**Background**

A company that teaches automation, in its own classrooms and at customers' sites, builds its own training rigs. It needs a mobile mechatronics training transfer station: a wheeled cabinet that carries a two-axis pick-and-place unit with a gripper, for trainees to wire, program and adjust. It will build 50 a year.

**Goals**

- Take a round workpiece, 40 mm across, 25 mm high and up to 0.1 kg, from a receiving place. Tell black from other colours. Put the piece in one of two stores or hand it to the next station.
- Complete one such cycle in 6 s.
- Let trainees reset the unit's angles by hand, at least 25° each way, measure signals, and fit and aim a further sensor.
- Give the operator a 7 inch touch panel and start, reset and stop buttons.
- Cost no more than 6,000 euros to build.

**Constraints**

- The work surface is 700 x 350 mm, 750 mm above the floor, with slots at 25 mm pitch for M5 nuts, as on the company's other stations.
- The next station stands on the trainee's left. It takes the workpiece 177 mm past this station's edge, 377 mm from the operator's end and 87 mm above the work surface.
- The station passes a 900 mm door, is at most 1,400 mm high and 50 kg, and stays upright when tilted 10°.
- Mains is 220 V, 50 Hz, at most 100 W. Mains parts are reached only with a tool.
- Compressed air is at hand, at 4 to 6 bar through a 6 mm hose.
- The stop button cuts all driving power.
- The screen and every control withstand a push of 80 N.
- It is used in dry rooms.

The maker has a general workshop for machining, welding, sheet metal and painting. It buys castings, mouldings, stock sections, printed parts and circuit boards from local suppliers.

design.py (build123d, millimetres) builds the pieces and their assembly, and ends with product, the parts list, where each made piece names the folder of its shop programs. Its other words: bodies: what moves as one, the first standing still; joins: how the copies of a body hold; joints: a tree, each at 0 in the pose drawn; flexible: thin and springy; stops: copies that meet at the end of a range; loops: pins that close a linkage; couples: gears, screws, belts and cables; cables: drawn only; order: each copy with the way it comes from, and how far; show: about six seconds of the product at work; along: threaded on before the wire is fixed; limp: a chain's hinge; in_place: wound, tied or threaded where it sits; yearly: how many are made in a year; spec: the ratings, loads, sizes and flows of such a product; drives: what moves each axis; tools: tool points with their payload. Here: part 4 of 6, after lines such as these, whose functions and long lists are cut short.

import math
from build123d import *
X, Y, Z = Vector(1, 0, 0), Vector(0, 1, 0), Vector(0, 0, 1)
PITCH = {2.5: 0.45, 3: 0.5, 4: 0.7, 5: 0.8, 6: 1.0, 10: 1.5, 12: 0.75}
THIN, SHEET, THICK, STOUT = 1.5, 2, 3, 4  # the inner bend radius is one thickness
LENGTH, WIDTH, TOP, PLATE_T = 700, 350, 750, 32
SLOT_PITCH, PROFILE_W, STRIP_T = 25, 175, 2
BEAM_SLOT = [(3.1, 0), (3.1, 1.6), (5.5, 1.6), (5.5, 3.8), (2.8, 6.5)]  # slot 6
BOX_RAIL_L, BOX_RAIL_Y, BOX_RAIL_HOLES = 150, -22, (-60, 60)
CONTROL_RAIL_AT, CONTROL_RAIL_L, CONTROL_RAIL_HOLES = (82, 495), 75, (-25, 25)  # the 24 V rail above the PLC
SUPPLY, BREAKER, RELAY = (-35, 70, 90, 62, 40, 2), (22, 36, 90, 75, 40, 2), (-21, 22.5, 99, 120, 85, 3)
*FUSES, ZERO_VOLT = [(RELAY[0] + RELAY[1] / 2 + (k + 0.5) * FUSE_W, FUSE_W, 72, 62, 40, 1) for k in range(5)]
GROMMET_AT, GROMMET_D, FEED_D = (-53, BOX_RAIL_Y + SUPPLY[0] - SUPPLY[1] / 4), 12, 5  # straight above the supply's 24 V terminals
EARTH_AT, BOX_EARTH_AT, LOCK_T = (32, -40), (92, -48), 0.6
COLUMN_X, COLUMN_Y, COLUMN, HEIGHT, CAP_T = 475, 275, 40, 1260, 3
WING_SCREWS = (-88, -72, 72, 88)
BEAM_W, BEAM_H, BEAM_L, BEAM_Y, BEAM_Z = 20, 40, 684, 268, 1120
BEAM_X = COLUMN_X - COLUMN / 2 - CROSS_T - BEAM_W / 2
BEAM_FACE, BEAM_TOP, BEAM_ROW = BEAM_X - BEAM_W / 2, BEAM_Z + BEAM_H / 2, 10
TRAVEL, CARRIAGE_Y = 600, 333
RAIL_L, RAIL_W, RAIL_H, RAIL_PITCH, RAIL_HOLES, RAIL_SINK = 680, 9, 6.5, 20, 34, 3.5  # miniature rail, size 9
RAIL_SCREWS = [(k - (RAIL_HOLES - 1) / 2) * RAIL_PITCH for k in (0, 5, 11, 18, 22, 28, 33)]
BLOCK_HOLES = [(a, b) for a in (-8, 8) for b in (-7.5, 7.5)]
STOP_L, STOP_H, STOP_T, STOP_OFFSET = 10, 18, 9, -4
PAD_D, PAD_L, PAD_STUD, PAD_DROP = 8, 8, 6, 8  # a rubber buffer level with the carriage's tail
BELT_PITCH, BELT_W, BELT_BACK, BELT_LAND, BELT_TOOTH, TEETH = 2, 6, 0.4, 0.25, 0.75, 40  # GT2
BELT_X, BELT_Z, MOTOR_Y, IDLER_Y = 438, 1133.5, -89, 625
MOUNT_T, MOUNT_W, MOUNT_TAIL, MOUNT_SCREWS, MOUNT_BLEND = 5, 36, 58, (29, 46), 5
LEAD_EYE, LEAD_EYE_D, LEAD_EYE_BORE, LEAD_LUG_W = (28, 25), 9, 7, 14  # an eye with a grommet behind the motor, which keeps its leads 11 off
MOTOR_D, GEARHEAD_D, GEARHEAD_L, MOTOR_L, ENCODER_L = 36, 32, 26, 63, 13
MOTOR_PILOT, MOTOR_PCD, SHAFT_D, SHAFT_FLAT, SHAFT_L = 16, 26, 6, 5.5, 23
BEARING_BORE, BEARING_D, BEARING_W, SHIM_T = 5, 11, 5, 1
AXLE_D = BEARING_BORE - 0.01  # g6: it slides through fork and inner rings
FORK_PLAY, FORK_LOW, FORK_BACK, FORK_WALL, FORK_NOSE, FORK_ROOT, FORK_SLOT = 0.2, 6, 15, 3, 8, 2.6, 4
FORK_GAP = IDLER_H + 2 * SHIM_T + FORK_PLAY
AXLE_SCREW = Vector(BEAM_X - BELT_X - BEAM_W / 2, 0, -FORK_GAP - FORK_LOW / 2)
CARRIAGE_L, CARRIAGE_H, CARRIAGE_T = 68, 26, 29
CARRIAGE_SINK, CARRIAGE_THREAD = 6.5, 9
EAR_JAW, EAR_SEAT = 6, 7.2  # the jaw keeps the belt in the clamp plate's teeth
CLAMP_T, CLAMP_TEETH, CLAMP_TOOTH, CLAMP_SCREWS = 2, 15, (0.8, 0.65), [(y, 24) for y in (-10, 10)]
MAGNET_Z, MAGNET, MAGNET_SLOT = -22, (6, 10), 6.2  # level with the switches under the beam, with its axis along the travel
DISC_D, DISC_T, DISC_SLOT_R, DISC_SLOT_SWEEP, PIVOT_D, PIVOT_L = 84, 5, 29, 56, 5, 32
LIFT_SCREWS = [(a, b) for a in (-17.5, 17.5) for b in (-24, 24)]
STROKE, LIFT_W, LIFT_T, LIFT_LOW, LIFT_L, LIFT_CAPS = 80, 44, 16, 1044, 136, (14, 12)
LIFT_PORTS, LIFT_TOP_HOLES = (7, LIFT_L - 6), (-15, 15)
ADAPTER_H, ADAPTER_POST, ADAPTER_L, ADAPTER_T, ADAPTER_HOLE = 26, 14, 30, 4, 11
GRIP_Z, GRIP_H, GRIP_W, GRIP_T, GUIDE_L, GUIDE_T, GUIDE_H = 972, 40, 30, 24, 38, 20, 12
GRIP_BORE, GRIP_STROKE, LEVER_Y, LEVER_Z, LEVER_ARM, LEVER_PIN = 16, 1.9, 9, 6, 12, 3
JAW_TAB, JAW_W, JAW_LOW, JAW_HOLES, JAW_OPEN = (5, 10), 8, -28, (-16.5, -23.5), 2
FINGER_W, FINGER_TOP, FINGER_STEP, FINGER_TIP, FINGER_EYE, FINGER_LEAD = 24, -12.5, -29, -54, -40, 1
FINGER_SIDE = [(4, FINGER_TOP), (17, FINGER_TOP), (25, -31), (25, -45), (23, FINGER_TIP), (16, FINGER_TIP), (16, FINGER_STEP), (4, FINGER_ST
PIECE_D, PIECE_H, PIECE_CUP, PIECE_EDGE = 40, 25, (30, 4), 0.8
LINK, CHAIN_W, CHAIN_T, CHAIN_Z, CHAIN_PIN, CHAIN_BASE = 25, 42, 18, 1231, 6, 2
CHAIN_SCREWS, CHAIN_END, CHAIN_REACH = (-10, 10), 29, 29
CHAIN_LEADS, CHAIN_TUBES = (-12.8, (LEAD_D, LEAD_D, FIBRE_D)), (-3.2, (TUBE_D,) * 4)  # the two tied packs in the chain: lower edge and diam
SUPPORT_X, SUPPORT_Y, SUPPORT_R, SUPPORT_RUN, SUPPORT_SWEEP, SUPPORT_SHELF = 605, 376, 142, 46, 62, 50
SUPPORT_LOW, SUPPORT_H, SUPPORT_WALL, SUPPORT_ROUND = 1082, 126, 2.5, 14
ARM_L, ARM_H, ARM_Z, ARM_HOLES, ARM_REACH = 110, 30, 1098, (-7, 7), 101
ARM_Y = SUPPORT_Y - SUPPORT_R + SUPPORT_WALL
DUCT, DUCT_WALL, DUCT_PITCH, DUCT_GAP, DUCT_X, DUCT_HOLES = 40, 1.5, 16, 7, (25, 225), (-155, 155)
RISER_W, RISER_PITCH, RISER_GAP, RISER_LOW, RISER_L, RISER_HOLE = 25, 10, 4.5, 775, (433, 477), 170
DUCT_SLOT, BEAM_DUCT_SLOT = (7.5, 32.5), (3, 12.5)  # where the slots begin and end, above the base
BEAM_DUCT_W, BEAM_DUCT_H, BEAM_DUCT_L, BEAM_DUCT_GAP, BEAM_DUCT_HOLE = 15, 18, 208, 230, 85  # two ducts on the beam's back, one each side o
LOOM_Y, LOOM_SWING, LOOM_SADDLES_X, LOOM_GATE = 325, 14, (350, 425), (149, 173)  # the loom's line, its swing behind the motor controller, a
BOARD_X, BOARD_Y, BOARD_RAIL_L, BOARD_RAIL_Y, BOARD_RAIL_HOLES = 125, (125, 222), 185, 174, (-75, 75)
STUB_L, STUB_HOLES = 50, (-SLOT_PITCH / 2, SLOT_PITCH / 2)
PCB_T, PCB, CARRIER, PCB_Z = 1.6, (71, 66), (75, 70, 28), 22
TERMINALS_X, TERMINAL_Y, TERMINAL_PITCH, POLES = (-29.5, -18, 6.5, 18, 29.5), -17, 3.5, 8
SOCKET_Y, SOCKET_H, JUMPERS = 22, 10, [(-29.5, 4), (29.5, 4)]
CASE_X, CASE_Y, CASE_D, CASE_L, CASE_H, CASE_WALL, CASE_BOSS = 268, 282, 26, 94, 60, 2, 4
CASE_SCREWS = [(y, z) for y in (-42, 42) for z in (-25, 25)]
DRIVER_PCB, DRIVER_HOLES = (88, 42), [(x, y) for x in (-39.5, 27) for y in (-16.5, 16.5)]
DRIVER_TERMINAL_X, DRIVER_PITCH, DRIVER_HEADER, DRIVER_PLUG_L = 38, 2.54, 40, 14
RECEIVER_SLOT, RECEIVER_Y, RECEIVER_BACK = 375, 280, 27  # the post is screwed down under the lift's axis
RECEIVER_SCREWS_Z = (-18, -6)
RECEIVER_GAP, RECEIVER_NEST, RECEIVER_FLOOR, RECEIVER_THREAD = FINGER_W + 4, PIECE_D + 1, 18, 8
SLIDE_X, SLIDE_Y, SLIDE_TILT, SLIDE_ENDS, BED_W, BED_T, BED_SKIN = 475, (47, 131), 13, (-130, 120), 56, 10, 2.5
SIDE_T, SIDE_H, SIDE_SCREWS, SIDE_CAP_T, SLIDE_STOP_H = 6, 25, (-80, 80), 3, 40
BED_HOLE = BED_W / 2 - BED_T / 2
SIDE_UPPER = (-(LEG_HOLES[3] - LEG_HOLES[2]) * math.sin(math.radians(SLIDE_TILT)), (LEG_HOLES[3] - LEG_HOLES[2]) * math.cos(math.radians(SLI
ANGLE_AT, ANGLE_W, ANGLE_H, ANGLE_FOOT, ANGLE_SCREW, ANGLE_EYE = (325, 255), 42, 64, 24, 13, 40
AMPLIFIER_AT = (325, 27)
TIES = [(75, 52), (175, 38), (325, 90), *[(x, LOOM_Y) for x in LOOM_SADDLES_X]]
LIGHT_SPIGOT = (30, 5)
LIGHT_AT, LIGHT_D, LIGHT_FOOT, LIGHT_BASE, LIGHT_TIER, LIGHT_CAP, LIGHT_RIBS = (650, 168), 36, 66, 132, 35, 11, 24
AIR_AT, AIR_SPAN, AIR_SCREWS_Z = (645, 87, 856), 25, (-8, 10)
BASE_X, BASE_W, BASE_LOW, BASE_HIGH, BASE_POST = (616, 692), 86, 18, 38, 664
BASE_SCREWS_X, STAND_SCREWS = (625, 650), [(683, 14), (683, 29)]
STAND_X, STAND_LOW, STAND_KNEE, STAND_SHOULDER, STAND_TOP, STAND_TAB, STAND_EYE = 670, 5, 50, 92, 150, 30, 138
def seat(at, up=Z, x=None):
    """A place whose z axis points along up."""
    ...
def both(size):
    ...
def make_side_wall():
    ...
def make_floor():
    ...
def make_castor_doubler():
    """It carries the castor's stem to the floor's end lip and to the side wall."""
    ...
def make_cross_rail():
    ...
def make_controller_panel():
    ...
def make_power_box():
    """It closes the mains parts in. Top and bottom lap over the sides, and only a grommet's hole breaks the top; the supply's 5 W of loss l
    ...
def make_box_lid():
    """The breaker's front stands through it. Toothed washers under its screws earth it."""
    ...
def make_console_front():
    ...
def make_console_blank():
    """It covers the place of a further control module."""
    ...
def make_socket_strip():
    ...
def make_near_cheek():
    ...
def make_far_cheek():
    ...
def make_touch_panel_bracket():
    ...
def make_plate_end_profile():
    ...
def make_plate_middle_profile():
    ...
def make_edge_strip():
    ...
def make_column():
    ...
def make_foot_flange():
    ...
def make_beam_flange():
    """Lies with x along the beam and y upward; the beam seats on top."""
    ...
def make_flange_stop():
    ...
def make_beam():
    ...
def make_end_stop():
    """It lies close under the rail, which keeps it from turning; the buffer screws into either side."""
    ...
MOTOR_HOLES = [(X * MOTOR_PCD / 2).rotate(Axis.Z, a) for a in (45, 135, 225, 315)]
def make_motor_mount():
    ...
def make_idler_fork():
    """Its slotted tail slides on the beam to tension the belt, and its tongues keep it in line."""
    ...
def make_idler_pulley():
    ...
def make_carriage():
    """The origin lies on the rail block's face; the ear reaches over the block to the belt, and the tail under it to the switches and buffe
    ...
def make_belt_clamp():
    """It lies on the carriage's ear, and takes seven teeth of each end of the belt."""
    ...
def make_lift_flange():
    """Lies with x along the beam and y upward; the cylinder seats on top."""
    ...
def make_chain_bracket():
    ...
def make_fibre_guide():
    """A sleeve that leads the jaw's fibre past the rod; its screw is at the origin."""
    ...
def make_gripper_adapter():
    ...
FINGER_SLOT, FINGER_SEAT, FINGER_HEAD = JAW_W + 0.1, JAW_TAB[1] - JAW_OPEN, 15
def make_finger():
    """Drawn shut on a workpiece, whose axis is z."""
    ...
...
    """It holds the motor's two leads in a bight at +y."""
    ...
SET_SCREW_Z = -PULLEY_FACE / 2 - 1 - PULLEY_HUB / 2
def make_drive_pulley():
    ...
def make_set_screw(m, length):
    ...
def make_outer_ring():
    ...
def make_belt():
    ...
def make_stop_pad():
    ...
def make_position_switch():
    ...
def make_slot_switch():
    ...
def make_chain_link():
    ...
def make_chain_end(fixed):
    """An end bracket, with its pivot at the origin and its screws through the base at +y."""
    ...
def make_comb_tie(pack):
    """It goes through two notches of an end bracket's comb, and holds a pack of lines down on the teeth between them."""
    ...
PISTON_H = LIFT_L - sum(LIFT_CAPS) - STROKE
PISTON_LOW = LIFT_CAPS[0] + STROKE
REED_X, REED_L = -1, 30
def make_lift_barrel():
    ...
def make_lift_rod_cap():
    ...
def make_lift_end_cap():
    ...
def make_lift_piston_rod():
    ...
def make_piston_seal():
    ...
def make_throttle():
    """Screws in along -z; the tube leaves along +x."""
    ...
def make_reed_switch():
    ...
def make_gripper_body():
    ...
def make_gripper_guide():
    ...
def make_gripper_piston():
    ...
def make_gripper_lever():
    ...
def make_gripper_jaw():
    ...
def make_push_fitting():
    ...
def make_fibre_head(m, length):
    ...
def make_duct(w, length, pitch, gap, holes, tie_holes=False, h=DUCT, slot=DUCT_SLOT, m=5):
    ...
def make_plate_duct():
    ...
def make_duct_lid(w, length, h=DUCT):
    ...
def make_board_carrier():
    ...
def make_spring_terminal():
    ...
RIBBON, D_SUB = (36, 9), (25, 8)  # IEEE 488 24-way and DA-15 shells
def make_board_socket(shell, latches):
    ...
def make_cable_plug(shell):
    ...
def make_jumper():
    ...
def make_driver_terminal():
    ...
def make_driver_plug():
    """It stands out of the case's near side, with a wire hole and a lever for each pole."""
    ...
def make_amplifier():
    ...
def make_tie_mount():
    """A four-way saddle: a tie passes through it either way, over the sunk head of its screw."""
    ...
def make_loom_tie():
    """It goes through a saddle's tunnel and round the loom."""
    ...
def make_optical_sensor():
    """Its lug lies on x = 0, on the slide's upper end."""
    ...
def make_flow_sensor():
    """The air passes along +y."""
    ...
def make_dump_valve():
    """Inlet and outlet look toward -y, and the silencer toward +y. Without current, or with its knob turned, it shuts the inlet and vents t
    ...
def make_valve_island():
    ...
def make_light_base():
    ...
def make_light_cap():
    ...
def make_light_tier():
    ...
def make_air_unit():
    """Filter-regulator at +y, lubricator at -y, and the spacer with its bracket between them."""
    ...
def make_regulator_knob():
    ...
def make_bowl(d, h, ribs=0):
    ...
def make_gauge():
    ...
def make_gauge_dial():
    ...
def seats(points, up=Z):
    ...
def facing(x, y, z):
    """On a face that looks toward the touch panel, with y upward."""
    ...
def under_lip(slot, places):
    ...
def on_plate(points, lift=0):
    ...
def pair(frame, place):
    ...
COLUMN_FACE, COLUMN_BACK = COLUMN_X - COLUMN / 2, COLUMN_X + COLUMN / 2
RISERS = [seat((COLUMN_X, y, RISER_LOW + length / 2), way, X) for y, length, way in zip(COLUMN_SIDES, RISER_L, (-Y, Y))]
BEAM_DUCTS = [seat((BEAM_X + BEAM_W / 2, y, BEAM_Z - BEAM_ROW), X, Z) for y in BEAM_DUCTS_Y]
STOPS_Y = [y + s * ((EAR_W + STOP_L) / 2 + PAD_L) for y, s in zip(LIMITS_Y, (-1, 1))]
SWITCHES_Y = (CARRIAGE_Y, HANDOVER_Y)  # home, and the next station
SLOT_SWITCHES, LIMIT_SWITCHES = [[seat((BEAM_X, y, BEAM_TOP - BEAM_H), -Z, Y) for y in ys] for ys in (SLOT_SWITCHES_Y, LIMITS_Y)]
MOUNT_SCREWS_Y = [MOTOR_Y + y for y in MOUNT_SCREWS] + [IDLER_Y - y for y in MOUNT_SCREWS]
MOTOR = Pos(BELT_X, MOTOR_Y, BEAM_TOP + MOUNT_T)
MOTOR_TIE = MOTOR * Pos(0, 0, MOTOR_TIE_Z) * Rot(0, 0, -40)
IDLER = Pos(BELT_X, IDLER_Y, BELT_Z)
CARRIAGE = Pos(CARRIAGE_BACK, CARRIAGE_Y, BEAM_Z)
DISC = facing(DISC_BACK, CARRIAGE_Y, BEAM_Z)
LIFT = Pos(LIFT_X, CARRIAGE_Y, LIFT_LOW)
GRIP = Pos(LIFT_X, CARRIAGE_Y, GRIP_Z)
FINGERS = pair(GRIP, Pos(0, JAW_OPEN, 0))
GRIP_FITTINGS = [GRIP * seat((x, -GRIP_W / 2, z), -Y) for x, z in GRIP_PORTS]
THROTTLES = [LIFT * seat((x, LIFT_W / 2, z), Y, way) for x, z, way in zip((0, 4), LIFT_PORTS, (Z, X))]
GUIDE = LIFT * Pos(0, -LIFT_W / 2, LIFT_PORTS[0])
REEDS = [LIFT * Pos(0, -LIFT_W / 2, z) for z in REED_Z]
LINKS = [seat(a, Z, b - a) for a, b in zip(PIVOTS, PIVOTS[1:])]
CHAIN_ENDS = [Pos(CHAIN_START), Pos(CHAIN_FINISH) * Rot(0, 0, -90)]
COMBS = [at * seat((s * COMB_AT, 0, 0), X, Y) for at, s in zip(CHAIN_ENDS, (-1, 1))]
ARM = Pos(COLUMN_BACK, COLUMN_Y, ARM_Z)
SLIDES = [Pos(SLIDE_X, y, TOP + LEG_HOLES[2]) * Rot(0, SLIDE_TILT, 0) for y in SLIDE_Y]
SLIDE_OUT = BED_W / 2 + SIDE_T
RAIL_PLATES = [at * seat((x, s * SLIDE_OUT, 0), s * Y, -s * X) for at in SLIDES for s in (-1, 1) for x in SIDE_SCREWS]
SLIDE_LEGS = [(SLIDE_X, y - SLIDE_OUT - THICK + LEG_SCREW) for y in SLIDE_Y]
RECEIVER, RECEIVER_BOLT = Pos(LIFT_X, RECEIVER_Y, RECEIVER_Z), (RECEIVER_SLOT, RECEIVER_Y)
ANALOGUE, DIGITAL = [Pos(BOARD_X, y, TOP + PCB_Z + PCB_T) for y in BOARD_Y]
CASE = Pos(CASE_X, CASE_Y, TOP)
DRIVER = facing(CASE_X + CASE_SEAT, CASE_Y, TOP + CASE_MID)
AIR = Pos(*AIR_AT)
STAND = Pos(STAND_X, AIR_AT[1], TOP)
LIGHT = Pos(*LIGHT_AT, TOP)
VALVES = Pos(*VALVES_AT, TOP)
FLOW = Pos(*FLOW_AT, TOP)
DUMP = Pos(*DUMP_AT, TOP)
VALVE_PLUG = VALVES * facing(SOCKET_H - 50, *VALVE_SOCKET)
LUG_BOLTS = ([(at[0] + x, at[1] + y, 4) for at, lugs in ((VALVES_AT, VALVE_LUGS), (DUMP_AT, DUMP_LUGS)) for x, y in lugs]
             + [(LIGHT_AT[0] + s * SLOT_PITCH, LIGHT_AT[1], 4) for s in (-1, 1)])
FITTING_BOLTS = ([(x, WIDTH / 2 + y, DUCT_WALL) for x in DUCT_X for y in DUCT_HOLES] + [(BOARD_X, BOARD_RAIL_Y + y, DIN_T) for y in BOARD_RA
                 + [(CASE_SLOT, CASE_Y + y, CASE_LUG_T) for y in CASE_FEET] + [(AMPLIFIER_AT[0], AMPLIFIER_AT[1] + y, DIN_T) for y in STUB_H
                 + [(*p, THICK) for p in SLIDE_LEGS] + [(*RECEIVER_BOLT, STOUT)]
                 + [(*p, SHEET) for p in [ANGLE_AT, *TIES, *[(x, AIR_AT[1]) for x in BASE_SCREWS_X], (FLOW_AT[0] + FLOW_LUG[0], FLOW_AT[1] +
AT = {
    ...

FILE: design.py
    "Beam nut": under_lip(BEAM_SLOT, [*[seat((BEAM_X + BEAM_W / 2, COLUMN_Y + y, BEAM_Z - BEAM_ROW), X, Y) for y in WING_SCREWS],
                 *[seat((BEAM_X, y, BEAM_TOP), Z, Y) for y in MOUNT_SCREWS_Y],
                 *[seat((BEAM_FACE, y, BEAM_Z - BEAM_ROW), -X, Y) for y in STOPS_Y],
                 *[seat((BEAM_X, y, BEAM_TOP - BEAM_H), -Z, Y) for y in SWITCHES_Y],
                 *[at * seat((0, s * BEAM_DUCT_HOLE, 0), Z, Y) for at in BEAM_DUCTS for s in (-1, 1)]]),
    "Beam duct": BEAM_DUCTS,
    "Beam duct lid": BEAM_DUCTS,
    "Beam duct screw": [at * Pos(0, s * BEAM_DUCT_HOLE, DUCT_WALL) for at in BEAM_DUCTS for s in (-1, 1)],
    "Beam screw": seats([(COLUMN_FACE, COLUMN_Y + y, BEAM_Z - BEAM_ROW) for y in WING_SCREWS], X),
    "Rail": [facing(BEAM_FACE, BEAM_Y, BEAM_Z)],
    "Rail block": [facing(BEAM_FACE, CARRIAGE_Y, BEAM_Z)],
    "Rail screw": seats([(BEAM_FACE - RAIL_H + RAIL_SINK, BEAM_Y + y, BEAM_Z) for y in RAIL_SCREWS], -X),
    "End stop": [facing(BEAM_FACE, y, BEAM_Z - BEAM_ROW) for y in STOPS_Y],
    "Stop pad": [seat((BEAM_FACE - STOP_T / 2, y + s * STOP_L / 2, BEAM_Z - BEAM_ROW - PAD_DROP), s * Y, Z) for y, s in zip(STOPS_Y, (1, -1))],
    "Stop screw": seats([(BEAM_FACE - STOP_T / 2, y, BEAM_Z - BEAM_ROW) for y in STOPS_Y], -X),
    "Position switch": [seat((BEAM_X, y, BEAM_TOP - BEAM_H), -Z, Y) for y in SWITCHES_Y],
    "Switch screw": seats([(BEAM_X, y, BEAM_TOP - BEAM_H - 7) for y in SWITCHES_Y], -Z),
    "Slot switch": SLOT_SWITCHES,
    "Limit switch": LIMIT_SWITCHES,
    "Slot switch screw": [at * Pos(-8, 0, 6 - BEAM_SLOT[-1][1]) for at in SLOT_SWITCHES + LIMIT_SWITCHES],
    "Motor mount": [MOTOR * Pos(0, 0, -MOUNT_T)],
    "Gearhead": [MOTOR],
    "Motor": [MOTOR * Pos(0, 0, GEARHEAD_L)],
    "Encoder": [MOTOR * Pos(0, 0, GEARHEAD_L + MOTOR_L)],
    "Motor shaft": [MOTOR],
    "Motor cable tie": [MOTOR_TIE],
    "Motor lead grommet": [MOTOR * Pos(*LEAD_EYE)],
    "Motor screw": [MOTOR * seat(p - Z * MOUNT_T, -Z) for p in MOTOR_HOLES],
    "Drive pulley": [Pos(BELT_X, MOTOR_Y, BELT_Z)],
    "Pulley set screw, thread lock": [seat((BELT_X + SHAFT_FLAT - SHAFT_D / 2 + 5, MOTOR_Y, BELT_Z + SET_SCREW_Z), X)],
    "Idler fork": [Pos(BELT_X, IDLER_Y, BEAM_TOP)],
    "Idler pulley": [IDLER],
    "Idler bearing outer ring": [IDLER * seat((0, 0, s * SHIM_T / 2), s * Z) for s in (-1, 1)],
    "Idler bearing inner ring": [IDLER * seat((0, 0, s * SHIM_T / 2), s * Z) for s in (-1, 1)],
    "Idler shim": [IDLER * Pos(0, 0, k * (BEARING_W + SHIM_T) - SHIM_T / 2) for k in (-1, 1)],
    "Idler axle": [Pos(BELT_X, IDLER_Y, BEAM_TOP - FORK_GAP - FORK_LOW)],
    "Axle set screw, thread lock": [seat((BELT_X - AXLE_D / 2 - 6, IDLER_Y, BEAM_TOP + AXLE_SCREW.Z), -X)],
    "Mount screw": seats([(BEAM_X, y, BEAM_TOP + MOUNT_T) for y in MOUNT_SCREWS_Y]),
    "Timing belt": [Pos(BELT_X, MOTOR_Y, BELT_Z - BELT_W / 2)],
    "Carriage": [CARRIAGE],
    "Carriage magnet": [CARRIAGE * seat((EAR_SEAT - MAGNET[0] / 2, -MAGNET[1] / 2, MAGNET_Z), Y)],
    "Pivot pin": [DISC * Pos(0, 0, DISC_T - 0.5 - PIVOT_L)],
    "Carriage screw": [CARRIAGE * seat((CARRIAGE_SINK - CARRIAGE_T, *p), -X) for p in BLOCK_HOLES],
    "Belt clamp": [CARRIAGE],
    "Clamp screw": [CARRIAGE * seat((EAR_SEAT + CLAMP_T, *p), X) for p in CLAMP_SCREWS],
    "Lift flange": [DISC],
    "Lift flange screw": [DISC * Pos(s * DISC_SLOT_R, 0, DISC_T) for s in (-1, 1)],
    "Cylinder barrel": [LIFT],
    "Cylinder rod cap": [LIFT],
    "Cylinder end cap": [LIFT],
    "Piston rod": [LIFT],
    "Piston seal": [LIFT * Pos(0, 0, PISTON_LOW + z) for z in (4, PISTON_H - 7)],
    "Cylinder screw": [DISC * seat((*p, 0), -Z) for p in LIFT_SCREWS],
    "Throttle": THROTTLES,
    "Reed switch": REEDS,
    "Reed switch screw": [at * seat((REED_X, -3, -10), -Y) for at in REEDS],
    "Fibre guide": [GUIDE],
    "Guide screw": [GUIDE * seat((0, -2, 0), -Y)],
    "Chain bracket": [LIFT * Pos(0, 0, LIFT_L)],
    "Chain bracket screw": [LIFT * Pos(-2, y, LIFT_L + SHEET) for y in LIFT_TOP_HOLES],
    "Rod nut": [GRIP * Pos(0, 0, GRIP_H + ADAPTER_H)],
    "Gripper adapter": [GRIP * Pos(0, 0, GRIP_H)],
    "Adapter screw": [GRIP * Pos(0, s * ADAPTER_HOLE, GRIP_H + ADAPTER_T) for s in (-1, 1)],
    "Gripper body": [GRIP],
    "Gripper guide": [GRIP],
    "Gripper piston": [GRIP],
    "Far gripper lever": pair(GRIP, Pos(0, LEVER_Y, LEVER_Z))[:1],
    "Near gripper lever": pair(GRIP, Pos(0, LEVER_Y, LEVER_Z))[1:],
    "Gripper jaw": pair(GRIP, Pos(0, 0, 0)),
    "Gripper fitting": GRIP_FITTINGS,
    "Fitting collar": [at * Pos(0, 0, 13) for at in GRIP_FITTINGS],
    "Finger": FINGERS,
    "Finger screw": [at * seat((0, FINGER_HEAD, z), Y) for at in FINGERS for z in JAW_HOLES],
    "Jaw sensor": [FINGERS[1] * seat((0, FINGER_SIDE[2][0], FINGER_EYE), Y)],
    "Support arm": [ARM],
    "Arm screw": [ARM * seat((STOUT, 0, z), X) for z in ARM_HOLES],
    "Chain support": [Pos(SUPPORT_X, SUPPORT_Y, SUPPORT_LOW)],
    "Support screw, thread lock": seats([(COLUMN_BACK + ARM_REACH, ARM_Y - SUPPORT_WALL, ARM_Z + z) for z in ARM_HOLES], -Y),
    "Chain fixed end": CHAIN_ENDS[:1],
    "Chain link": LINKS,
    "Chain moving end": CHAIN_ENDS[1:],
    "Chain screw": [at * seat((s * CHAIN_REACH, CHAIN_T / 2 - CHAIN_BASE, z), -Y) for at, s in zip(CHAIN_ENDS, (-1, 1)) for z in CHAIN_SCREWS],
    "Chain lead tie": COMBS,
    "Chain tube tie": COMBS,
    "Near column duct": [RISERS[0]],
    "Near column duct lid": [RISERS[0]],
    "Far column duct": [RISERS[1]],
    "Far column duct lid": [RISERS[1]],
    "Column duct screw": [at * Pos(0, s * RISER_HOLE, DUCT_WALL) for at in RISERS for s in (-1, 1)],
    "Plate duct": on_plate([(x, WIDTH / 2) for x in DUCT_X]),
    "Plate duct lid": on_plate([(x, WIDTH / 2) for x in DUCT_X]),
    "Board rail": on_plate([(BOARD_X, BOARD_RAIL_Y)]),
    "Short rail": on_plate([AMPLIFIER_AT]),
    "Leg": [at * Rot(0, 0, -90) for at in on_plate(SLIDE_LEGS)],
    "Receiver post": on_plate([RECEIVER_BOLT]),
    "Sensor bracket": on_plate([ANGLE_AT]),
    "Tie mount": on_plate(TIES),
    "Loom tie": [seat((x, LOOM_Y, TOP), X, Y) for x in LOOM_SADDLES_X],
    "Flow sensor": [FLOW],
    "Dump valve": [DUMP],
    "Air unit base": [STAND],
    "Fitting screw": seats([(x, y, TOP + t) for x, y, t in FITTING_BOLTS]),
    "Board carrier": on_plate([(BOARD_X, y) for y in BOARD_Y]),
    "Analogue board": [ANALOGUE * Pos(0, 0, -PCB_T)],
    "Digital board": [DIGITAL * Pos(0, 0, -PCB_T)],
    "Blue terminal": [at * Pos(TERMINALS_X[k], TERMINAL_Y, 0) for at in (ANALOGUE, DIGITAL) for k in (0, 4)],
    "Grey terminal": [at * Pos(TERMINALS_X[k], TERMINAL_Y, 0) for at in (ANALOGUE, DIGITAL) for k in (1, 2)],
    "Orange terminal": [at * Pos(TERMINALS_X[k], TERMINAL_Y, 0) for at in (ANALOGUE, DIGITAL) for k in (3,)],

    "Jumper": [DIGITAL * Pos(*p) for p in JUMPERS],
    "Analogue socket": [ANALOGUE * Pos(0, SOCKET_Y, 0)],
    "Digital socket": [DIGITAL * Pos(0, SOCKET_Y, 0)],
    "Analogue plug": [ANALOGUE * Pos(0, SOCKET_Y, 0)],
    "Digital plug": [DIGITAL * Pos(0, SOCKET_Y, 0)],
    "Controller case": [CASE],
    "Driver board": [DRIVER],
    "Driver terminal": [DRIVER * Pos(DRIVER_TERMINAL_X, 0, PCB_T)],
    "Driver plug": [DRIVER * Pos(DRIVER_TERMINAL_X, 0, PCB_T)],
    "Board screw": [DRIVER * Pos(*p, PCB_T) for p in DRIVER_HOLES],
    "Controller lid": [facing(CASE_X, CASE_Y, TOP + CASE_MID)],
    "Lid screw": [facing(CASE_X - STRIP_T, CASE_Y, TOP + CASE_MID) * Pos(*p) for p in CASE_SCREWS],
    "Fibre amplifier": on_plate([(AMPLIFIER_AT[0], 13)]),
    "Receiver": [RECEIVER],
    "Receiver screw": [RECEIVER * seat((RECEIVER_BACK + STOUT, 0, z), X) for z in RECEIVER_SCREWS_Z],
    "Receiver sensor": [RECEIVER * seat((0, 0, -RECEIVER_FLOOR), -Z)],
    "Slide bed": SLIDES,
    "Slide rail": [at * Pos(0, y, 0) for at in SLIDES for y in both(BED_W + SIDE_T)],
    "Rail cap": [at * seat((SLIDE_ENDS[0], y, SIDE_H / 2), -X, Y) for at in SLIDES for y in both(BED_W + SIDE_T)],
    "Rail plate": RAIL_PLATES,
    "Slide rail screw": [at * Pos(0, 0, THIN) for at in RAIL_PLATES],
    "Slide stop": [at * seat((SLIDE_ENDS[1], 0, 0), X, Y) for at in SLIDES],
    "Slide stop screw": [at * seat((SLIDE_ENDS[1] + SHEET, y, 0), X) for at in SLIDES for y in (-BED_HOLE, BED_HOLE)],
    "Optical sensor": [SLIDES[0] * Pos(SLIDE_ENDS[0], 0, 0)],
    "Sensor button": [SLIDES[0] * seat((SLIDE_ENDS[0] - 19, -17, 14.5), -X)],
    "Sensor screw": [SLIDES[0] * seat((SLIDE_ENDS[0] - SHEET, y, 0), -X) for y in (-BED_HOLE, BED_HOLE)],
    "Lower leg screw": [at * seat((0, -SLIDE_OUT - THICK, 0), -Y) for at in SLIDES],
    "Upper leg screw": [at * seat((SIDE_UPPER[0], -SLIDE_OUT - THICK, SIDE_UPPER[1]), -Y) for at in SLIDES],
    "Red workpiece": [SLIDES[0] * Pos(SLIDE_ENDS[1] - PIECE_D / 2, 0, BED_T / 2)],
    "Black workpiece": [SLIDES[1] * Pos(SLIDE_ENDS[1] - (k + 0.5) * PIECE_D, 0, BED_T / 2) for k in range(2)],
    "Valve island": [VALVES],
    "Valve plug": [VALVE_PLUG],
    "Stack light base": [LIGHT],
    "Green lamp": [LIGHT * Pos(0, 0, LIGHT_BASE)],
    "Amber lamp": [LIGHT * Pos(0, 0, LIGHT_BASE + LIGHT_TIER)],
    "Red lamp": [LIGHT * Pos(0, 0, LIGHT_BASE + 2 * LIGHT_TIER)],
    "Stack light cap": [LIGHT * Pos(0, 0, LIGHT_BASE + 3 * LIGHT_TIER)],
    "Lug screw": seats([(x, y, TOP + t) for x, y, t in LUG_BOLTS]),
    "Air unit stand": [STAND],
    "Stand screw": [seat((x, AIR_AT[1] + s * BASE_W / 2, TOP + z), s * Y) for s in (-1, 1) for x, z in STAND_SCREWS],
    "Air unit": [AIR],
    "Regulator knob": [AIR * Pos(0, AIR_SPAN, 12)],
    "Filter bowl": [AIR * Pos(0, AIR_SPAN, -48)],
    "Lubricator bowl": [AIR * Pos(0, -AIR_SPAN, -29)],
    "Gauge": [AIR * facing(-25, AIR_SPAN, 0)],
    "Gauge dial": [AIR * facing(-44, AIR_SPAN, 0)],
    "Outlet collar": [AIR * seat((0, -AIR_SPAN - 30, 0), -Y)],
    "Air unit screw": seats([(STAND_X + SHEET, AIR_AT[1], AIR_AT[2] + z) for z in AIR_SCREWS_Z], X),
}

if __name__ == "__main__":
    floor = make_floor()
    side_wall = make_side_wall()
    cross_rail = make_cross_rail()
    clinch_nut = make_clinch_nut()
    castor_fork = make_castor_fork()
    castor_wheel = make_castor_wheel()
    castor_washer = make_ring(10.5, 20, 2)
    castor_nut = make_lock_nut()
    castor_doubler = make_castor_doubler()
    button_m5x8 = make_button_screw(5, 8)
    hand_trim = make_hand_trim()
    controller_panel = make_controller_panel()
    supply_rail = make_din_rail(BOX_RAIL_L, BOX_RAIL_HOLES)
    control_rail = make_din_rail(CONTROL_RAIL_L, CONTROL_RAIL_HOLES)
    power_supply = make_din_device(SUPPLY)
    circuit_breaker = make_din_device(BREAKER)
    safety_relay = make_din_device(RELAY)
    rail_terminal = make_din_device(ZERO_VOLT)
    earth_lock_washer = make_ring(5.3, 10, LOCK_T)
    earth_tag = make_earth_tag()
    power_box = make_power_box()
    box_lid = make_box_lid()
    mains_inlet = make_mains_inlet()
    mains_rocker = make_mains_rocker()
    grommet = make_grommet(GROMMET_D, THIN, FEED_D)
    lead_grommet = make_grommet(LEAD_EYE_D, MOUNT_T, LEAD_EYE_BORE)
    plc = make_plc()
    button_m5x10 = make_button_screw(5, 10)
    p_clip = make_p_clip()
    plate_end_profile = make_plate_end_profile()
    plate_middle_profile = make_plate_middle_profile()
    edge_strip = make_edge_strip()
    slot_8_nut = make_slot_8_nut()
    near_cheek = make_near_cheek()
    far_cheek = make_far_cheek()
    console_front = make_console_front()
    console_blank = make_console_blank()
    socket_strip = make_socket_strip()
    test_socket = make_test_socket()
    socket_nut = make_nut(12, 14, 3)
    emergency_body = make_emergency_body()
    emergency_head = make_emergency_head()
    emergency_nut = make_emergency_nut()
    emergency_contacts = make_emergency_contacts()
    push_barrel = make_push_barrel()
    push_button = make_push_button()
    push_nut = make_push_nut()
    push_blocks = make_push_blocks()
    touch_panel_bracket = make_touch_panel_bracket()
    cap_m5x12 = make_cap_screw(5, 12)
    touch_panel = make_touch_panel()
    touch_panel_frame = make_touch_panel_frame()
    touch_screen = make_touch_screen()
    screen_gasket = make_screen_gasket()
    touch_panel_plug = make_touch_panel_plug()
    panel_clip = make_panel_clip()
    set_m4x25 = make_set_screw(4, 25)
    foot_flange = make_foot_flange()
    column = make_column()
    sunk_m5x16 = make_sunk_screw(5, 16)
    foot_washer = make_ring(5.3, 10, 1)
    hexagon_m5x16 = make_hexagon_screw(5, 8, 3.5, 16)
    sprung_nut = make_sprung_nut()
    column_cap = make_column_cap()
    beam_flange = make_beam_flange()
    flange_stop = make_flange_stop()
    beam = make_beam()
    slot_6_nut = make_slot_6_nut()
    cap_m4x12 = make_cap_screw(4, 12)
    beam_duct = make_duct(BEAM_DUCT_W, BEAM_DUCT_L, RISER_PITCH, RISER_GAP, both(2 * BEAM_DUCT_HOLE), h=BEAM_DUCT_H, slot=BEAM_DUCT_SLOT, m=4)
    beam_duct_lid = make_duct_lid(BEAM_DUCT_W, BEAM_DUCT_L, BEAM_DUCT_H)
    button_m4x6 = make_button_screw(4, 6)
    rail = make_rail()
    rail_block = make_rail_block()
    cap_m3x8 = make_cap_screw(3, 8)
    end_stop = make_end_stop()
    stop_pad = make_stop_pad()
    cap_m4x10 = make_cap_screw(4, 10)
    position_switch = make_position_switch()
    button_m4x12 = make_button_screw(4, 12)
    slot_switch = make_slot_switch()
    set_m3x6 = make_set_screw(3, 6)
    motor_mount = make_motor_mount()
    gearhead = make_gearhead()
    motor = make_motor()
    encoder = make_encoder()
    motor_shaft = make_motor_shaft()
    motor_tie = make_motor_tie()
    sunk_m3x10 = make_sunk_screw(3, 10)
    drive_pulley = make_drive_pulley()
    set_m4x5 = make_set_screw(4, 5)
    idler_fork = make_idler_fork()
    idler_pulley = make_idler_pulley()
    outer_ring = make_outer_ring()
    idler_bearing_inner_ring = make_ring(BEARING_BORE, 6.9, BEARING_W)
    idler_shim = make_ring(BEARING_BORE + 0.1, 7, SHIM_T)
    idler_axle = make_pin(AXLE_D, 24)
    belt = make_belt()
    carriage = make_carriage()
    carriage_magnet = make_pin(*MAGNET)
    pivot_pin = make_pin(PIVOT_D, PIVOT_L)
    cap_m3x25 = make_cap_screw(3, 25)
    belt_clamp = make_belt_clamp()
    sunk_m3x8 = make_sunk_screw(3, 8)
    lift_flange = make_lift_flange()
    lift_barrel = make_lift_barrel()
    lift_rod_cap = make_lift_rod_cap()
    lift_end_cap = make_lift_end_cap()
    lift_piston_rod = make_lift_piston_rod()
    piston_seal = make_piston_seal()
    sunk_m4x10 = make_sunk_screw(4, 10)
    throttle = make_throttle()
    reed_switch = make_reed_switch()
    set_m2_5x6 = make_set_screw(2.5, 6)
    fibre_guide = make_fibre_guide()
    cap_m4x8 = make_cap_screw(4, 8)
    chain_bracket = make_chain_bracket()
    button_m4x8 = make_button_screw(4, 8)
    rod_nut = make_nut(6, 10, 3)
    gripper_adapter = make_gripper_adapter()
    cap_m3x10 = make_cap_screw(3, 10)
    gripper_body = make_gripper_body()
    gripper_guide = make_gripper_guide()
    gripper_piston = make_gripper_piston()
    gripper_lever = make_gripper_lever()
    gripper_jaw = make_gripper_jaw()
    push_fitting = make_push_fitting()
    fitting_collar = make_ring(4, 8.5, 3)
    finger = make_finger()
    cap_m3x12 = make_cap_screw(3, 12)
    jaw_sensor = make_fibre_head(3, 4.5)
    support_arm = make_support_arm()
    chain_support = make_chain_support()
    chain_fixed_end = make_chain_end(True)
    chain_link = make_chain_link()
    chain_moving_end = make_chain_end(False)
    chain_lead_tie = make_comb_tie(CHAIN_LEADS)
    chain_tube_tie = make_comb_tie(CHAIN_TUBES)
    near_column_duct = make_duct(RISER_W, RISER_L[0], RISER_PITCH, RISER_GAP, both(2 * RISER_HOLE), True)
    near_column_duct_lid = make_duct_lid(RISER_W, RISER_L[0])
    far_column_duct = make_duct(RISER_W, RISER_L[1], RISER_PITCH, RISER_GAP, both(2 * RISER_HOLE), True)
    far_column_duct_lid = make_duct_lid(RISER_W, RISER_L[1])
    plate_duct = make_plate_duct()
    plate_duct_lid = make_duct_lid(DUCT, WIDTH)
    board_rail = make_din_rail(BOARD_RAIL_L, BOARD_RAIL_HOLES)
    short_rail = make_din_rail(STUB_L, STUB_HOLES)
    leg = make_leg()
    receiver_post = make_receiver_post()
    sensor_bracket = make_sensor_bracket()
    tie_mount = make_tie_mount()
    loom_tie = make_loom_tie()
    flow_sensor = make_flow_sensor()
    dump_valve = make_dump_valve()
    air_unit_base = make_air_unit_base()
    board_carrier = make_board_carrier()
    analogue_board = make_analogue_board()
    digital_board = make_digital_board()
    spring_terminal = make_spring_terminal()
    jumper = make_jumper()
    analogue_socket = make_board_socket(D_SUB, False)
    digital_socket = make_board_socket(RIBBON, True)
    analogue_plug = make_cable_plug(D_SUB)
    digital_plug = make_cable_plug(RIBBON)
    controller_case = make_controller_case()
    driver_board = make_driver_board()
    driver_terminal = make_driver_terminal()
    driver_plug = make_driver_plug()
    tapping_screw = make_tapping_screw()
    controller_lid = make_controller_lid()
    amplifier = make_amplifier()
    receiver = make_receiver()
    button_m4x10 = make_button_screw(4, 10)
    receiver_sensor = make_fibre_head(4, 17)
    slide_bed = make_slide_bed()
    slide_rail = make_slide_rail()
    rail_plate = make_rail_plate()
    rail_cap = make_rail_cap()
    slide_stop = make_slide_stop()
    optical_sensor = make_optical_sensor()
    sensor_button = make_pin(14, 2)
    button_m4x16 = make_button_screw(4, 16)
    workpiece = make_workpiece()
    valve_island = make_valve_island()
    light_base = make_light_base()
    light_tier = make_light_tier()
    light_cap = make_light_cap()
    air_unit_stand = make_air_unit_stand()
    air_unit = make_air_unit()
    regulator_knob = make_regulator_knob()
    filter_bowl = make_bowl(30, 18)
    lubricator_bowl = make_bowl(38, 44, 12)
    gauge = make_gauge()
    gauge_dial = make_gauge_dial()
    outlet_collar = make_ring(6, 13, 4)
    assembly = Compound(children=[
        *[at * floor for at in AT["Floor"]],  # Floor
        *[at * side_wall for at in AT["Side wall"]],  # Side wall
        *[at * cross_rail for at in AT["Cross rail"]],  # Cross rail
        *[at * clinch_nut for at in AT["Clinch nut"]],  # Clinch nut
        *[at * castor_fork for at in AT["Castor fork"]],  # Castor fork
        *[at * castor_wheel for at in AT["Castor wheel"]],  # Castor wheel
        *[at * castor_doubler for at in AT["Castor doubler"]],  # Castor doubler
        *[at * button_m5x10 for at in AT["Doubler screw"]],  # Doubler screw
        *[at * castor_washer for at in AT["Castor washer"]],  # Castor washer
        *[at * castor_nut for at in AT["Castor nut"]],  # Castor nut
        *[at * button_m5x8 for at in AT["Cabinet screw"]],  # Cabinet screw
        *[at * hand_trim for at in AT["Hand-hole trim"]],  # Hand-hole trim
        *[at * controller_panel for at in AT["Controller panel"]],  # Controller panel
        *[at * button_m5x8 for at in AT["Panel screw"]],  # Panel screw
        *[at * supply_rail for at in AT["Supply rail"]],  # Supply rail
        *[at * control_rail for at in AT["Control rail"]],  # Control rail
        *[at * button_m5x8 for at in AT["Supply rail screw"]],  # Supply rail screw
        *[at * power_supply for at in AT["Power supply"]],  # Power supply
        *[at * circuit_breaker for at in AT["Circuit breaker"]],  # Circuit breaker
        *[at * safety_relay for at in AT["Safety relay"]],  # Safety relay
        *[at * rail_terminal for at in AT["Drive fuse"]],  # Drive fuse
        *[at * rail_terminal for at in AT["Control fuse"]],  # Control fuse
        *[at * rail_terminal for at in AT["Digital sensor fuse"]],  # Digital sensor fuse
        *[at * rail_terminal for at in AT["Analogue sensor fuse"]],  # Analogue sensor fuse
        *[at * rail_terminal for at in AT["Zero-volt terminal"]],  # Zero-volt terminal
        *[at * earth_lock_washer for at in AT["Earth lock washer"]],  # Earth lock washer
        *[at * earth_tag for at in AT["Earth tag"]],  # Earth tag
        *[at * button_m5x8 for at in AT["Earth screw"]],  # Earth screw
        *[at * power_box for at in AT["Power box"]],  # Power box
        *[at * mains_inlet for at in AT["Mains inlet"]],  # Mains inlet
        *[at * mains_rocker for at in AT["Mains rocker"]],  # Mains rocker
        *[at * grommet for at in AT["Grommet"]],  # Grommet
        *[at * button_m5x8 for at in AT["Box screw"]],  # Box screw
        *[at * box_lid for at in AT["Box lid"]],  # Box lid
        *[at * earth_lock_washer for at in AT["Box lid washer"]],  # Box lid washer
        *[at * button_m5x8 for at in AT["Box lid screw"]],  # Box lid screw
        *[at * plc for at in AT["PLC"]],  # PLC
        *[at * button_m5x10 for at in AT["PLC screw"]],  # PLC screw
        *[at * p_clip for at in AT["Cable P-clip"]],  # Cable P-clip
        *[at * button_m5x8 for at in AT["P-clip screw"]],  # P-clip screw
        *[at * plate_end_profile for at in AT["Plate end profile"]],  # Plate end profile
        *[at * plate_middle_profile for at in AT["Plate middle profile"]],  # Plate middle profile
        *[at * edge_strip for at in AT["Edge strip"]],  # Edge strip
        *[at * slot_8_nut for at in AT["Plate nut"]],  # Plate nut
        *[at * button_m5x10 for at in AT["Plate screw"]],  # Plate screw
        *[at * near_cheek for at in AT["Near cheek"]],  # Near cheek
        *[at * far_cheek for at in AT["Far cheek"]],  # Far cheek
        *[at * button_m5x8 for at in AT["Cheek screw"]],  # Cheek screw
        *[at * console_front for at in AT["Console front"]],  # Console front
        *[at * button_m5x8 for at in AT["Console screw"]],  # Console screw
        *[at * console_blank for at in AT["Console blank"]],  # Console blank
        *[at * socket_strip for at in AT["Socket strip"]],  # Socket strip
        *[at * button_m5x8 for at in AT["Module screw"]],  # Module screw
        *[at * test_socket for at in AT["Signal socket"]],  # Signal socket
        *[at * test_socket for at in AT["Ground socket"]],  # Ground socket
        *[at * socket_nut for at in AT["Socket nut"]],  # Socket nut
        *[at * emergency_body for at in AT["Emergency stop body"]],  # Emergency stop body
        *[at * emergency_head for at in AT["Emergency stop head"]],  # Emergency stop head
        *[at * emergency_nut for at in AT["Emergency stop nut"]],  # Emergency stop nut
        *[at * emergency_contacts for at in AT["Emergency stop contacts"]],  # Emergency stop contacts
        *[at * push_barrel for at in AT["Button barrel"]],  # Button barrel
        *[at * push_button for at in AT["Push button"]],  # Push button
        *[at * push_nut for at in AT["Button nut"]],  # Button nut
        *[at * push_blocks for at in AT["Button contacts"]],  # Button contacts
        *[at * touch_panel_bracket for at in AT["Touch panel bracket"]],  # Touch panel bracket
        *[at * cap_m5x12 for at in AT["Bracket screw"]],  # Bracket screw
        *[at * touch_panel for at in AT["Touch panel"]],  # Touch panel
        *[at * touch_panel_frame for at in AT["Touch panel frame"]],  # Touch panel frame
        *[at * touch_screen for at in AT["Touch screen"]],  # Touch screen
        *[at * screen_gasket for at in AT["Screen gasket"]],  # Screen gasket
        *[at * touch_panel_plug for at in AT["Touch panel plug"]],  # Touch panel plug
        *[at * panel_clip for at in AT["Panel clip"]],  # Panel clip
        *[at * set_m4x25 for at in AT["Clip screw"]],  # Clip screw
        *[at * foot_flange for at in AT["Foot flange"]],  # Foot flange
        *[at * column for at in AT["Column"]],  # Column
        *[at * sunk_m5x16 for at in AT["Column screw"]],  # Column screw
        *[at * foot_washer for at in AT["Foot washer"]],  # Foot washer
        *[at * hexagon_m5x16 for at in AT["Foot screw"]],  # Foot screw
        *[at * sprung_nut for at in AT["Column nut"]],  # Column nut
        *[at * column_cap for at in AT["Column cap"]],  # Column cap
        *[at * beam_flange for at in AT["Beam flange"]],  # Beam flange
        *[at * flange_stop for at in AT["Flange stop"]],  # Flange stop
        *[at * cap_m5x12 for at in AT["Flange screw"]],  # Flange screw
        *[at * beam for at in AT["Beam"]],  # Beam
        *[at * slot_6_nut for at in AT["Beam nut"]],  # Beam nut
        *[at * cap_m4x12 for at in AT["Beam screw"]],  # Beam screw
        *[at * beam_duct for at in AT["Beam duct"]],  # Beam duct
        *[at * beam_duct_lid for at in AT["Beam duct lid"]],  # Beam duct lid
        *[at * button_m4x6 for at in AT["Beam duct screw"]],  # Beam duct screw
        *[at * rail for at in AT["Rail"]],  # Rail
        *[at * rail_block for at in AT["Rail block"]],  # Rail block
        *[at * cap_m3x8 for at in AT["Rail screw"]],  # Rail screw
        *[at * end_stop for at in AT["End stop"]],  # End stop
        *[at * stop_pad for at in AT["Stop pad"]],  # Stop pad
        *[at * cap_m4x10 for at in AT["Stop screw"]],  # Stop screw
        *[at * position_switch for at in AT["Position switch"]],  # Position switch
        *[at * button_m4x12 for at in AT["Switch screw"]],  # Switch screw
        *[at * slot_switch for at in AT["Slot switch"]],  # Slot switch
        *[at * slot_switch for at in AT["Limit switch"]],  # Limit switch
        *[at * set_m3x6 for at in AT["Slot switch screw"]],  # Slot switch screw
        *[at * motor_mount for at in AT["Motor mount"]],  # Motor mount
        *[at * gearhead for at in AT["Gearhead"]],  # Gearhead
        *[at * motor for at in AT["Motor"]],  # Motor
        *[at * encoder for at in AT["Encoder"]],  # Encoder
        *[at * motor_shaft for at in AT["Motor shaft"]],  # Motor shaft
        *[at * motor_tie for at in AT["Motor cable tie"]],  # Motor cable tie
        *[at * lead_grommet for at in AT["Motor lead grommet"]],  # Motor lead grommet
        *[at * sunk_m3x10 for at in AT["Motor screw"]],  # Motor screw
        *[at * drive_pulley for at in AT["Drive pulley"]],  # Drive pulley
        *[at * set_m4x5 for at in AT["Pulley set screw, thread lock"]],  # Pulley set screw, thread lock
        *[at * idler_fork for at in AT["Idler fork"]],  # Idler fork
        *[at * idler_pulley for at in AT["Idler pulley"]],  # Idler pulley
        *[at * outer_ring for at in AT["Idler bearing outer ring"]],  # Idler bearing outer ring
        *[at * idler_bearing_inner_ring for at in AT["Idler bearing inner ring"]],  # Idler bearing inner ring
        *[at * idler_shim for at in AT["Idler shim"]],  # Idler shim
        *[at * idler_axle for at in AT["Idler axle"]],  # Idler axle
        *[at * set_m3x6 for at in AT["Axle set screw, thread lock"]],  # Axle set screw, thread lock
        *[at * cap_m4x10 for at in AT["Mount screw"]],  # Mount screw
        *[at * belt for at in AT["Timing belt"]],  # Timing belt
        *[at * carriage for at in AT["Carriage"]],  # Carriage
        *[at * carriage_magnet for at in AT["Carriage magnet"]],  # Carriage magnet
        *[at * pivot_pin for at in AT["Pivot pin"]],  # Pivot pin
        *[at * cap_m3x25 for at in AT["Carriage screw"]],  # Carriage screw
        *[at * belt_clamp for at in AT["Belt clamp"]],  # Belt clamp
        *[at * sunk_m3x8 for at in AT["Clamp screw"]],  # Clamp screw
        *[at * lift_flange for at in AT["Lift flange"]],  # Lift flange
        *[at * cap_m4x12 for at in AT["Lift flange screw"]],  # Lift flange screw
        *[at * lift_barrel for at in AT["Cylinder barrel"]],  # Cylinder barrel
        *[at * lift_rod_cap for at in AT["Cylinder rod cap"]],  # Cylinder rod cap
        *[at * lift_end_cap for at in AT["Cylinder end cap"]],  # Cylinder end cap
        *[at * lift_piston_rod for at in AT["Piston rod"]],  # Piston rod
        *[at * piston_seal for at in AT["Piston seal"]],  # Piston seal
        *[at * sunk_m4x10 for at in AT["Cylinder screw"]],  # Cylinder screw
        *[at * throttle for at in AT["Throttle"]],  # Throttle
        *[at * reed_switch for at in AT["Reed switch"]],  # Reed switch
        *[at * set_m2_5x6 for at in AT["Reed switch screw"]],  # Reed switch screw
        *[at * fibre_guide for at in AT["Fibre guide"]],  # Fibre guide
        *[at * cap_m4x8 for at in AT["Guide screw"]],  # Guide screw
        *[at * chain_bracket for at in AT["Chain bracket"]],  # Chain bracket
        *[at * button_m4x8 for at in AT["Chain bracket screw"]],  # Chain bracket screw
        *[at * rod_nut for at in AT["Rod nut"]],  # Rod nut
        *[at * gripper_adapter for at in AT["Gripper adapter"]],  # Gripper adapter
        *[at * cap_m3x10 for at in AT["Adapter screw"]],  # Adapter screw
        *[at * gripper_body for at in AT["Gripper body"]],  # Gripper body
        *[at * gripper_guide for at in AT["Gripper guide"]],  # Gripper guide
        *[at * gripper_piston for at in AT["Gripper piston"]],  # Gripper piston
        *[at * gripper_lever for at in AT["Far gripper lever"]],  # Far gripper lever
        *[at * gripper_lever for at in AT["Near gripper lever"]],  # Near gripper lever
        *[at * gripper_jaw for at in AT["Gripper jaw"]],  # Gripper jaw
        *[at * push_fitting for at in AT["Gripper fitting"]],  # Gripper fitting
        *[at * fitting_collar for at in AT["Fitting collar"]],  # Fitting collar
        *[at * finger for at in AT["Finger"]],  # Finger
        *[at * cap_m3x12 for at in AT["Finger screw"]],  # Finger screw
        *[at * jaw_sensor for at in AT["Jaw sensor"]],  # Jaw sensor
        *[at * support_arm for at in AT["Support arm"]],  # Support arm
        *[at * button_m5x10 for at in AT["Arm screw"]],  # Arm screw
        *[at * chain_support for at in AT["Chain support"]],  # Chain support
        *[at * button_m5x10 for at in AT["Support screw, thread lock"]],  # Support screw, thread lock
        *[at * chain_fixed_end for at in AT["Chain fixed end"]],  # Chain fixed end
        *[at * chain_link for at in AT["Chain link"]],  # Chain link
        *[at * chain_moving_end for at in AT["Chain moving end"]],  # Chain moving end
        *[at * button_m5x8 for at in AT["Chain screw"]],  # Chain screw
        *[at * chain_lead_tie for at in AT["Chain lead tie"]],  # Chain lead tie
        *[at * chain_tube_tie for at in AT["Chain tube tie"]],  # Chain tube tie
        *[at * near_column_duct for at in AT["Near column duct"]],  # Near column duct
        *[at * near_column_duct_lid for at in AT["Near column duct lid"]],  # Near column duct lid
        *[at * far_column_duct for at in AT["Far column duct"]],  # Far column duct
        *[at * far_column_duct_lid for at in AT["Far column duct lid"]],  # Far column duct lid
        *[at * button_m5x10 for at in AT["Column duct screw"]],  # Column duct screw
        *[at * plate_duct for at in AT["Plate duct"]],  # Plate duct
        *[at * plate_duct_lid for at in AT["Plate duct lid"]],  # Plate duct lid
        *[at * board_rail for at in AT["Board rail"]],  # Board rail
        *[at * short_rail for at in AT["Short rail"]],  # Short rail
        *[at * leg for at in AT["Leg"]],  # Leg
        *[at * receiver_post for at in AT["Receiver post"]],  # Receiver post
        *[at * sensor_bracket for at in AT["Sensor bracket"]],  # Sensor bracket
        *[at * tie_mount for at in AT["Tie mount"]],  # Tie mount
        *[at * loom_tie for at in AT["Loom tie"]],  # Loom tie
        *[at * flow_sensor for at in AT["Flow sensor"]],  # Flow sensor
        *[at * dump_valve for at in AT["Dump valve"]],  # Dump valve
        *[at * air_unit_base for at in AT["Air unit base"]],  # Air unit base
        *[at * button_m5x10 for at in AT["Fitting screw"]],  # Fitting screw
        *[at * board_carrier for at in AT["Board carrier"]],  # Board carrier
        *[at * analogue_board for at in AT["Analogue board"]],  # Analogue board
        *[at * digital_board for at in AT["Digital board"]],  # Digital board
        *[at * spring_terminal for at in AT["Blue terminal"]],  # Blue terminal
        *[at * spring_terminal for at in AT["Grey terminal"]],  # Grey terminal
        *[at * spring_terminal for at in AT["Orange terminal"]],  # Orange terminal
        *[at * jumper for at in AT["Jumper"]],  # Jumper
        *[at * analogue_socket for at in AT["Analogue socket"]],  # Analogue socket
        *[at * digital_socket for at in AT["Digital socket"]],  # Digital socket
        *[at * analogue_plug for at in AT["Analogue plug"]],  # Analogue plug
        *[at * digital_plug for at in AT["Digital plug"]],  # Digital plug
        *[at * controller_case for at in AT["Controller case"]],  # Controller case
        *[at * driver_board for at in AT["Driver board"]],  # Driver board
        *[at * driver_terminal for at in AT["Driver terminal"]],  # Driver terminal
        *[at * driver_plug for at in AT["Driver plug"]],  # Driver plug
        *[at * tapping_screw for at in AT["Board screw"]],  # Board screw
        *[at * controller_lid for at in AT["Controller lid"]],  # Controller lid
        *[at * tapping_screw for at in AT["Lid screw"]],  # Lid screw
        *[at * amplifier for at in AT["Fibre amplifier"]],  # Fibre amplifier
        *[at * receiver for at in AT["Receiver"]],  # Receiver
        *[at * button_m4x10 for at in AT["Receiver screw"]],  # Receiver screw
        *[at * receiver_sensor for at in AT["Receiver sensor"]],  # Receiver sensor
        *[at * slide_bed for at in AT["Slide bed"]],  # Slide bed
        *[at * slide_rail for at in AT["Slide rail"]],  # Slide rail
        *[at * rail_cap for at in AT["Rail cap"]],  # Rail cap
        *[at * rail_plate for at in AT["Rail plate"]],  # Rail plate
        *[at * button_m4x16 for at in AT["Slide rail screw"]],  # Slide rail screw
        *[at * slide_stop for at in AT["Slide stop"]],  # Slide stop
        *[at * button_m4x8 for at in AT["Slide stop screw"]],  # Slide stop screw
        *[at * optical_sensor for at in AT["Optical sensor"]],  # Optical sensor
        *[at * sensor_button for at in AT["Sensor button"]],  # Sensor button
        *[at * button_m4x8 for at in AT["Sensor screw"]],  # Sensor screw
        *[at * button_m4x16 for at in AT["Lower leg screw"]],  # Lower leg screw
        *[at * button_m4x8 for at in AT["Upper leg screw"]],  # Upper leg screw
        *[at * workpiece for at in AT["Red workpiece"]],  # Red workpiece
        *[at * workpiece for at in AT["Black workpiece"]],  # Black workpiece
        *[at * valve_island for at in AT["Valve island"]],  # Valve island
        *[at * analogue_plug for at in AT["Valve plug"]],  # Valve plug
        *[at * light_base for at in AT["Stack light base"]],  # Stack light base
        *[at * light_tier for at in AT["Green lamp"]],  # Green lamp
        *[at * light_tier for at in AT["Amber lamp"]],  # Amber lamp
        *[at * light_tier for at in AT["Red lamp"]],  # Red lamp
        *[at * light_cap for at in AT["Stack light cap"]],  # Stack light cap
        *[at * cap_m5x12 for at in AT["Lug screw"]],  # Lug screw
        *[at * air_unit_stand for at in AT["Air unit stand"]],  # Air unit stand
        *[at * button_m5x8 for at in AT["Stand screw"]],  # Stand screw
        *[at * air_unit for at in AT["Air unit"]],  # Air unit
        *[at * regulator_knob for at in AT["Regulator knob"]],  # Regulator knob
        *[at * filter_bowl for at in AT["Filter bowl"]],  # Filter bowl
        *[at * lubricator_bowl for at in AT["Lubricator bowl"]],  # Lubricator bowl
        *[at * gauge for at in AT["Gauge"]],  # Gauge
        *[at * gauge_dial for at in AT["Gauge dial"]],  # Gauge dial
        *[at * outlet_collar for at in AT["Outlet collar"]],  # Outlet collar
        *[at * button_m4x8 for at in AT["Air unit screw"]],  # Air unit screw
    ])

# ---------------------------------------------------------------- the product

CASTOR = "swivel castor with 50 mm wheel, threaded stem and brake, 40 kg"
TOUCH_PANEL = "touch display 7 inch, 24 V 10 W"
MAINS_INLET = "IEC appliance inlet with switch and fuse, C14, 10 A, snap-in, 1.5 mm"
STOP_SWITCH = "emergency stop button 22 mm, 30 mm head, twist release, 2 NC"
PUSH_SWITCH = "industrial push button 22 mm, momentary, flush, 1 NO"
GUIDE_RAIL = "profile rail and carriage miniature 9, long, 680 long, 2.55 kN"
GEAR_MOTOR = "planetary gear motor 32 mm, 24 V 0.8 A, 27:1, 190 rpm, 0.33 N m, with encoder"
CYLINDER = "flat air cylinder, oval piston, bore 18, stroke 80, 6 bar"
GRIPPER = "parallel gripper with double-acting air cylinder, bore 16, stroke 5, 6 bar"
FITTING = "miniature push-in air fitting for 4 mm tube, 10 bar"
CHAIN = "drag chain 42 wide, pitch 25, 35 links with end brackets"
OPTICAL_SENSOR = "analogue optical sensor 24 V, 0 to 10 V output"
STACK_LIGHT = "stack light unit 24 V 3 W, three tiers"
AIR_UNIT = "air service unit 1 MPa with filter-regulator, gauge and lubricator"
DUMP_VALVE = "soft-start and exhaust valve 3/2, 24 V 2 W, normally closed, with lockable hand shut-off, for 6 mm tube, 10 bar"


def thread(m, at, way, length, male=False):
    return {"male": male, "d": m, "pitch": PITCH.get(m, 1.5), "from": list(Vector(at)), "to": list(Vector(at) + way * length)}


def light_threads(height):
    """Each tier of the stack light screws into the one below."""
    return [thread(LIGHT_SPIGOT[0], (0, 0, 0), -Z, LIGHT_SPIGOT[1], male=True), thread(LIGHT_SPIGOT[0], (0, 0, height), -Z, LIGHT_SPIGOT[1] + 3)]


def all_of(*names):
    return [f"{name}-{k + 1}" for name in names for k in range(len(AT[name]))]


def put(copies, way=Z, travel=60):
    return {"put": copies, "from": list(way), "travel": travel}


def fit(name, only=None, travel=30):
    """Steps that bring each copy in along its own axis."""
    ways = {}
    for k, at in enumerate(AT[name], 1):
        if only is None or k in only:
            ways.setdefault(tuple(round(v, 6) + 0 for v in Plane(at).z_dir), []).append(f"{name}-{k}")
    return [put(copies, way, travel) for way, copies in ways.items()]


def built(name, steps, way=Z, travel=60):
    return [{"group": name, "steps": steps}, put(["@" + name], way, travel)]
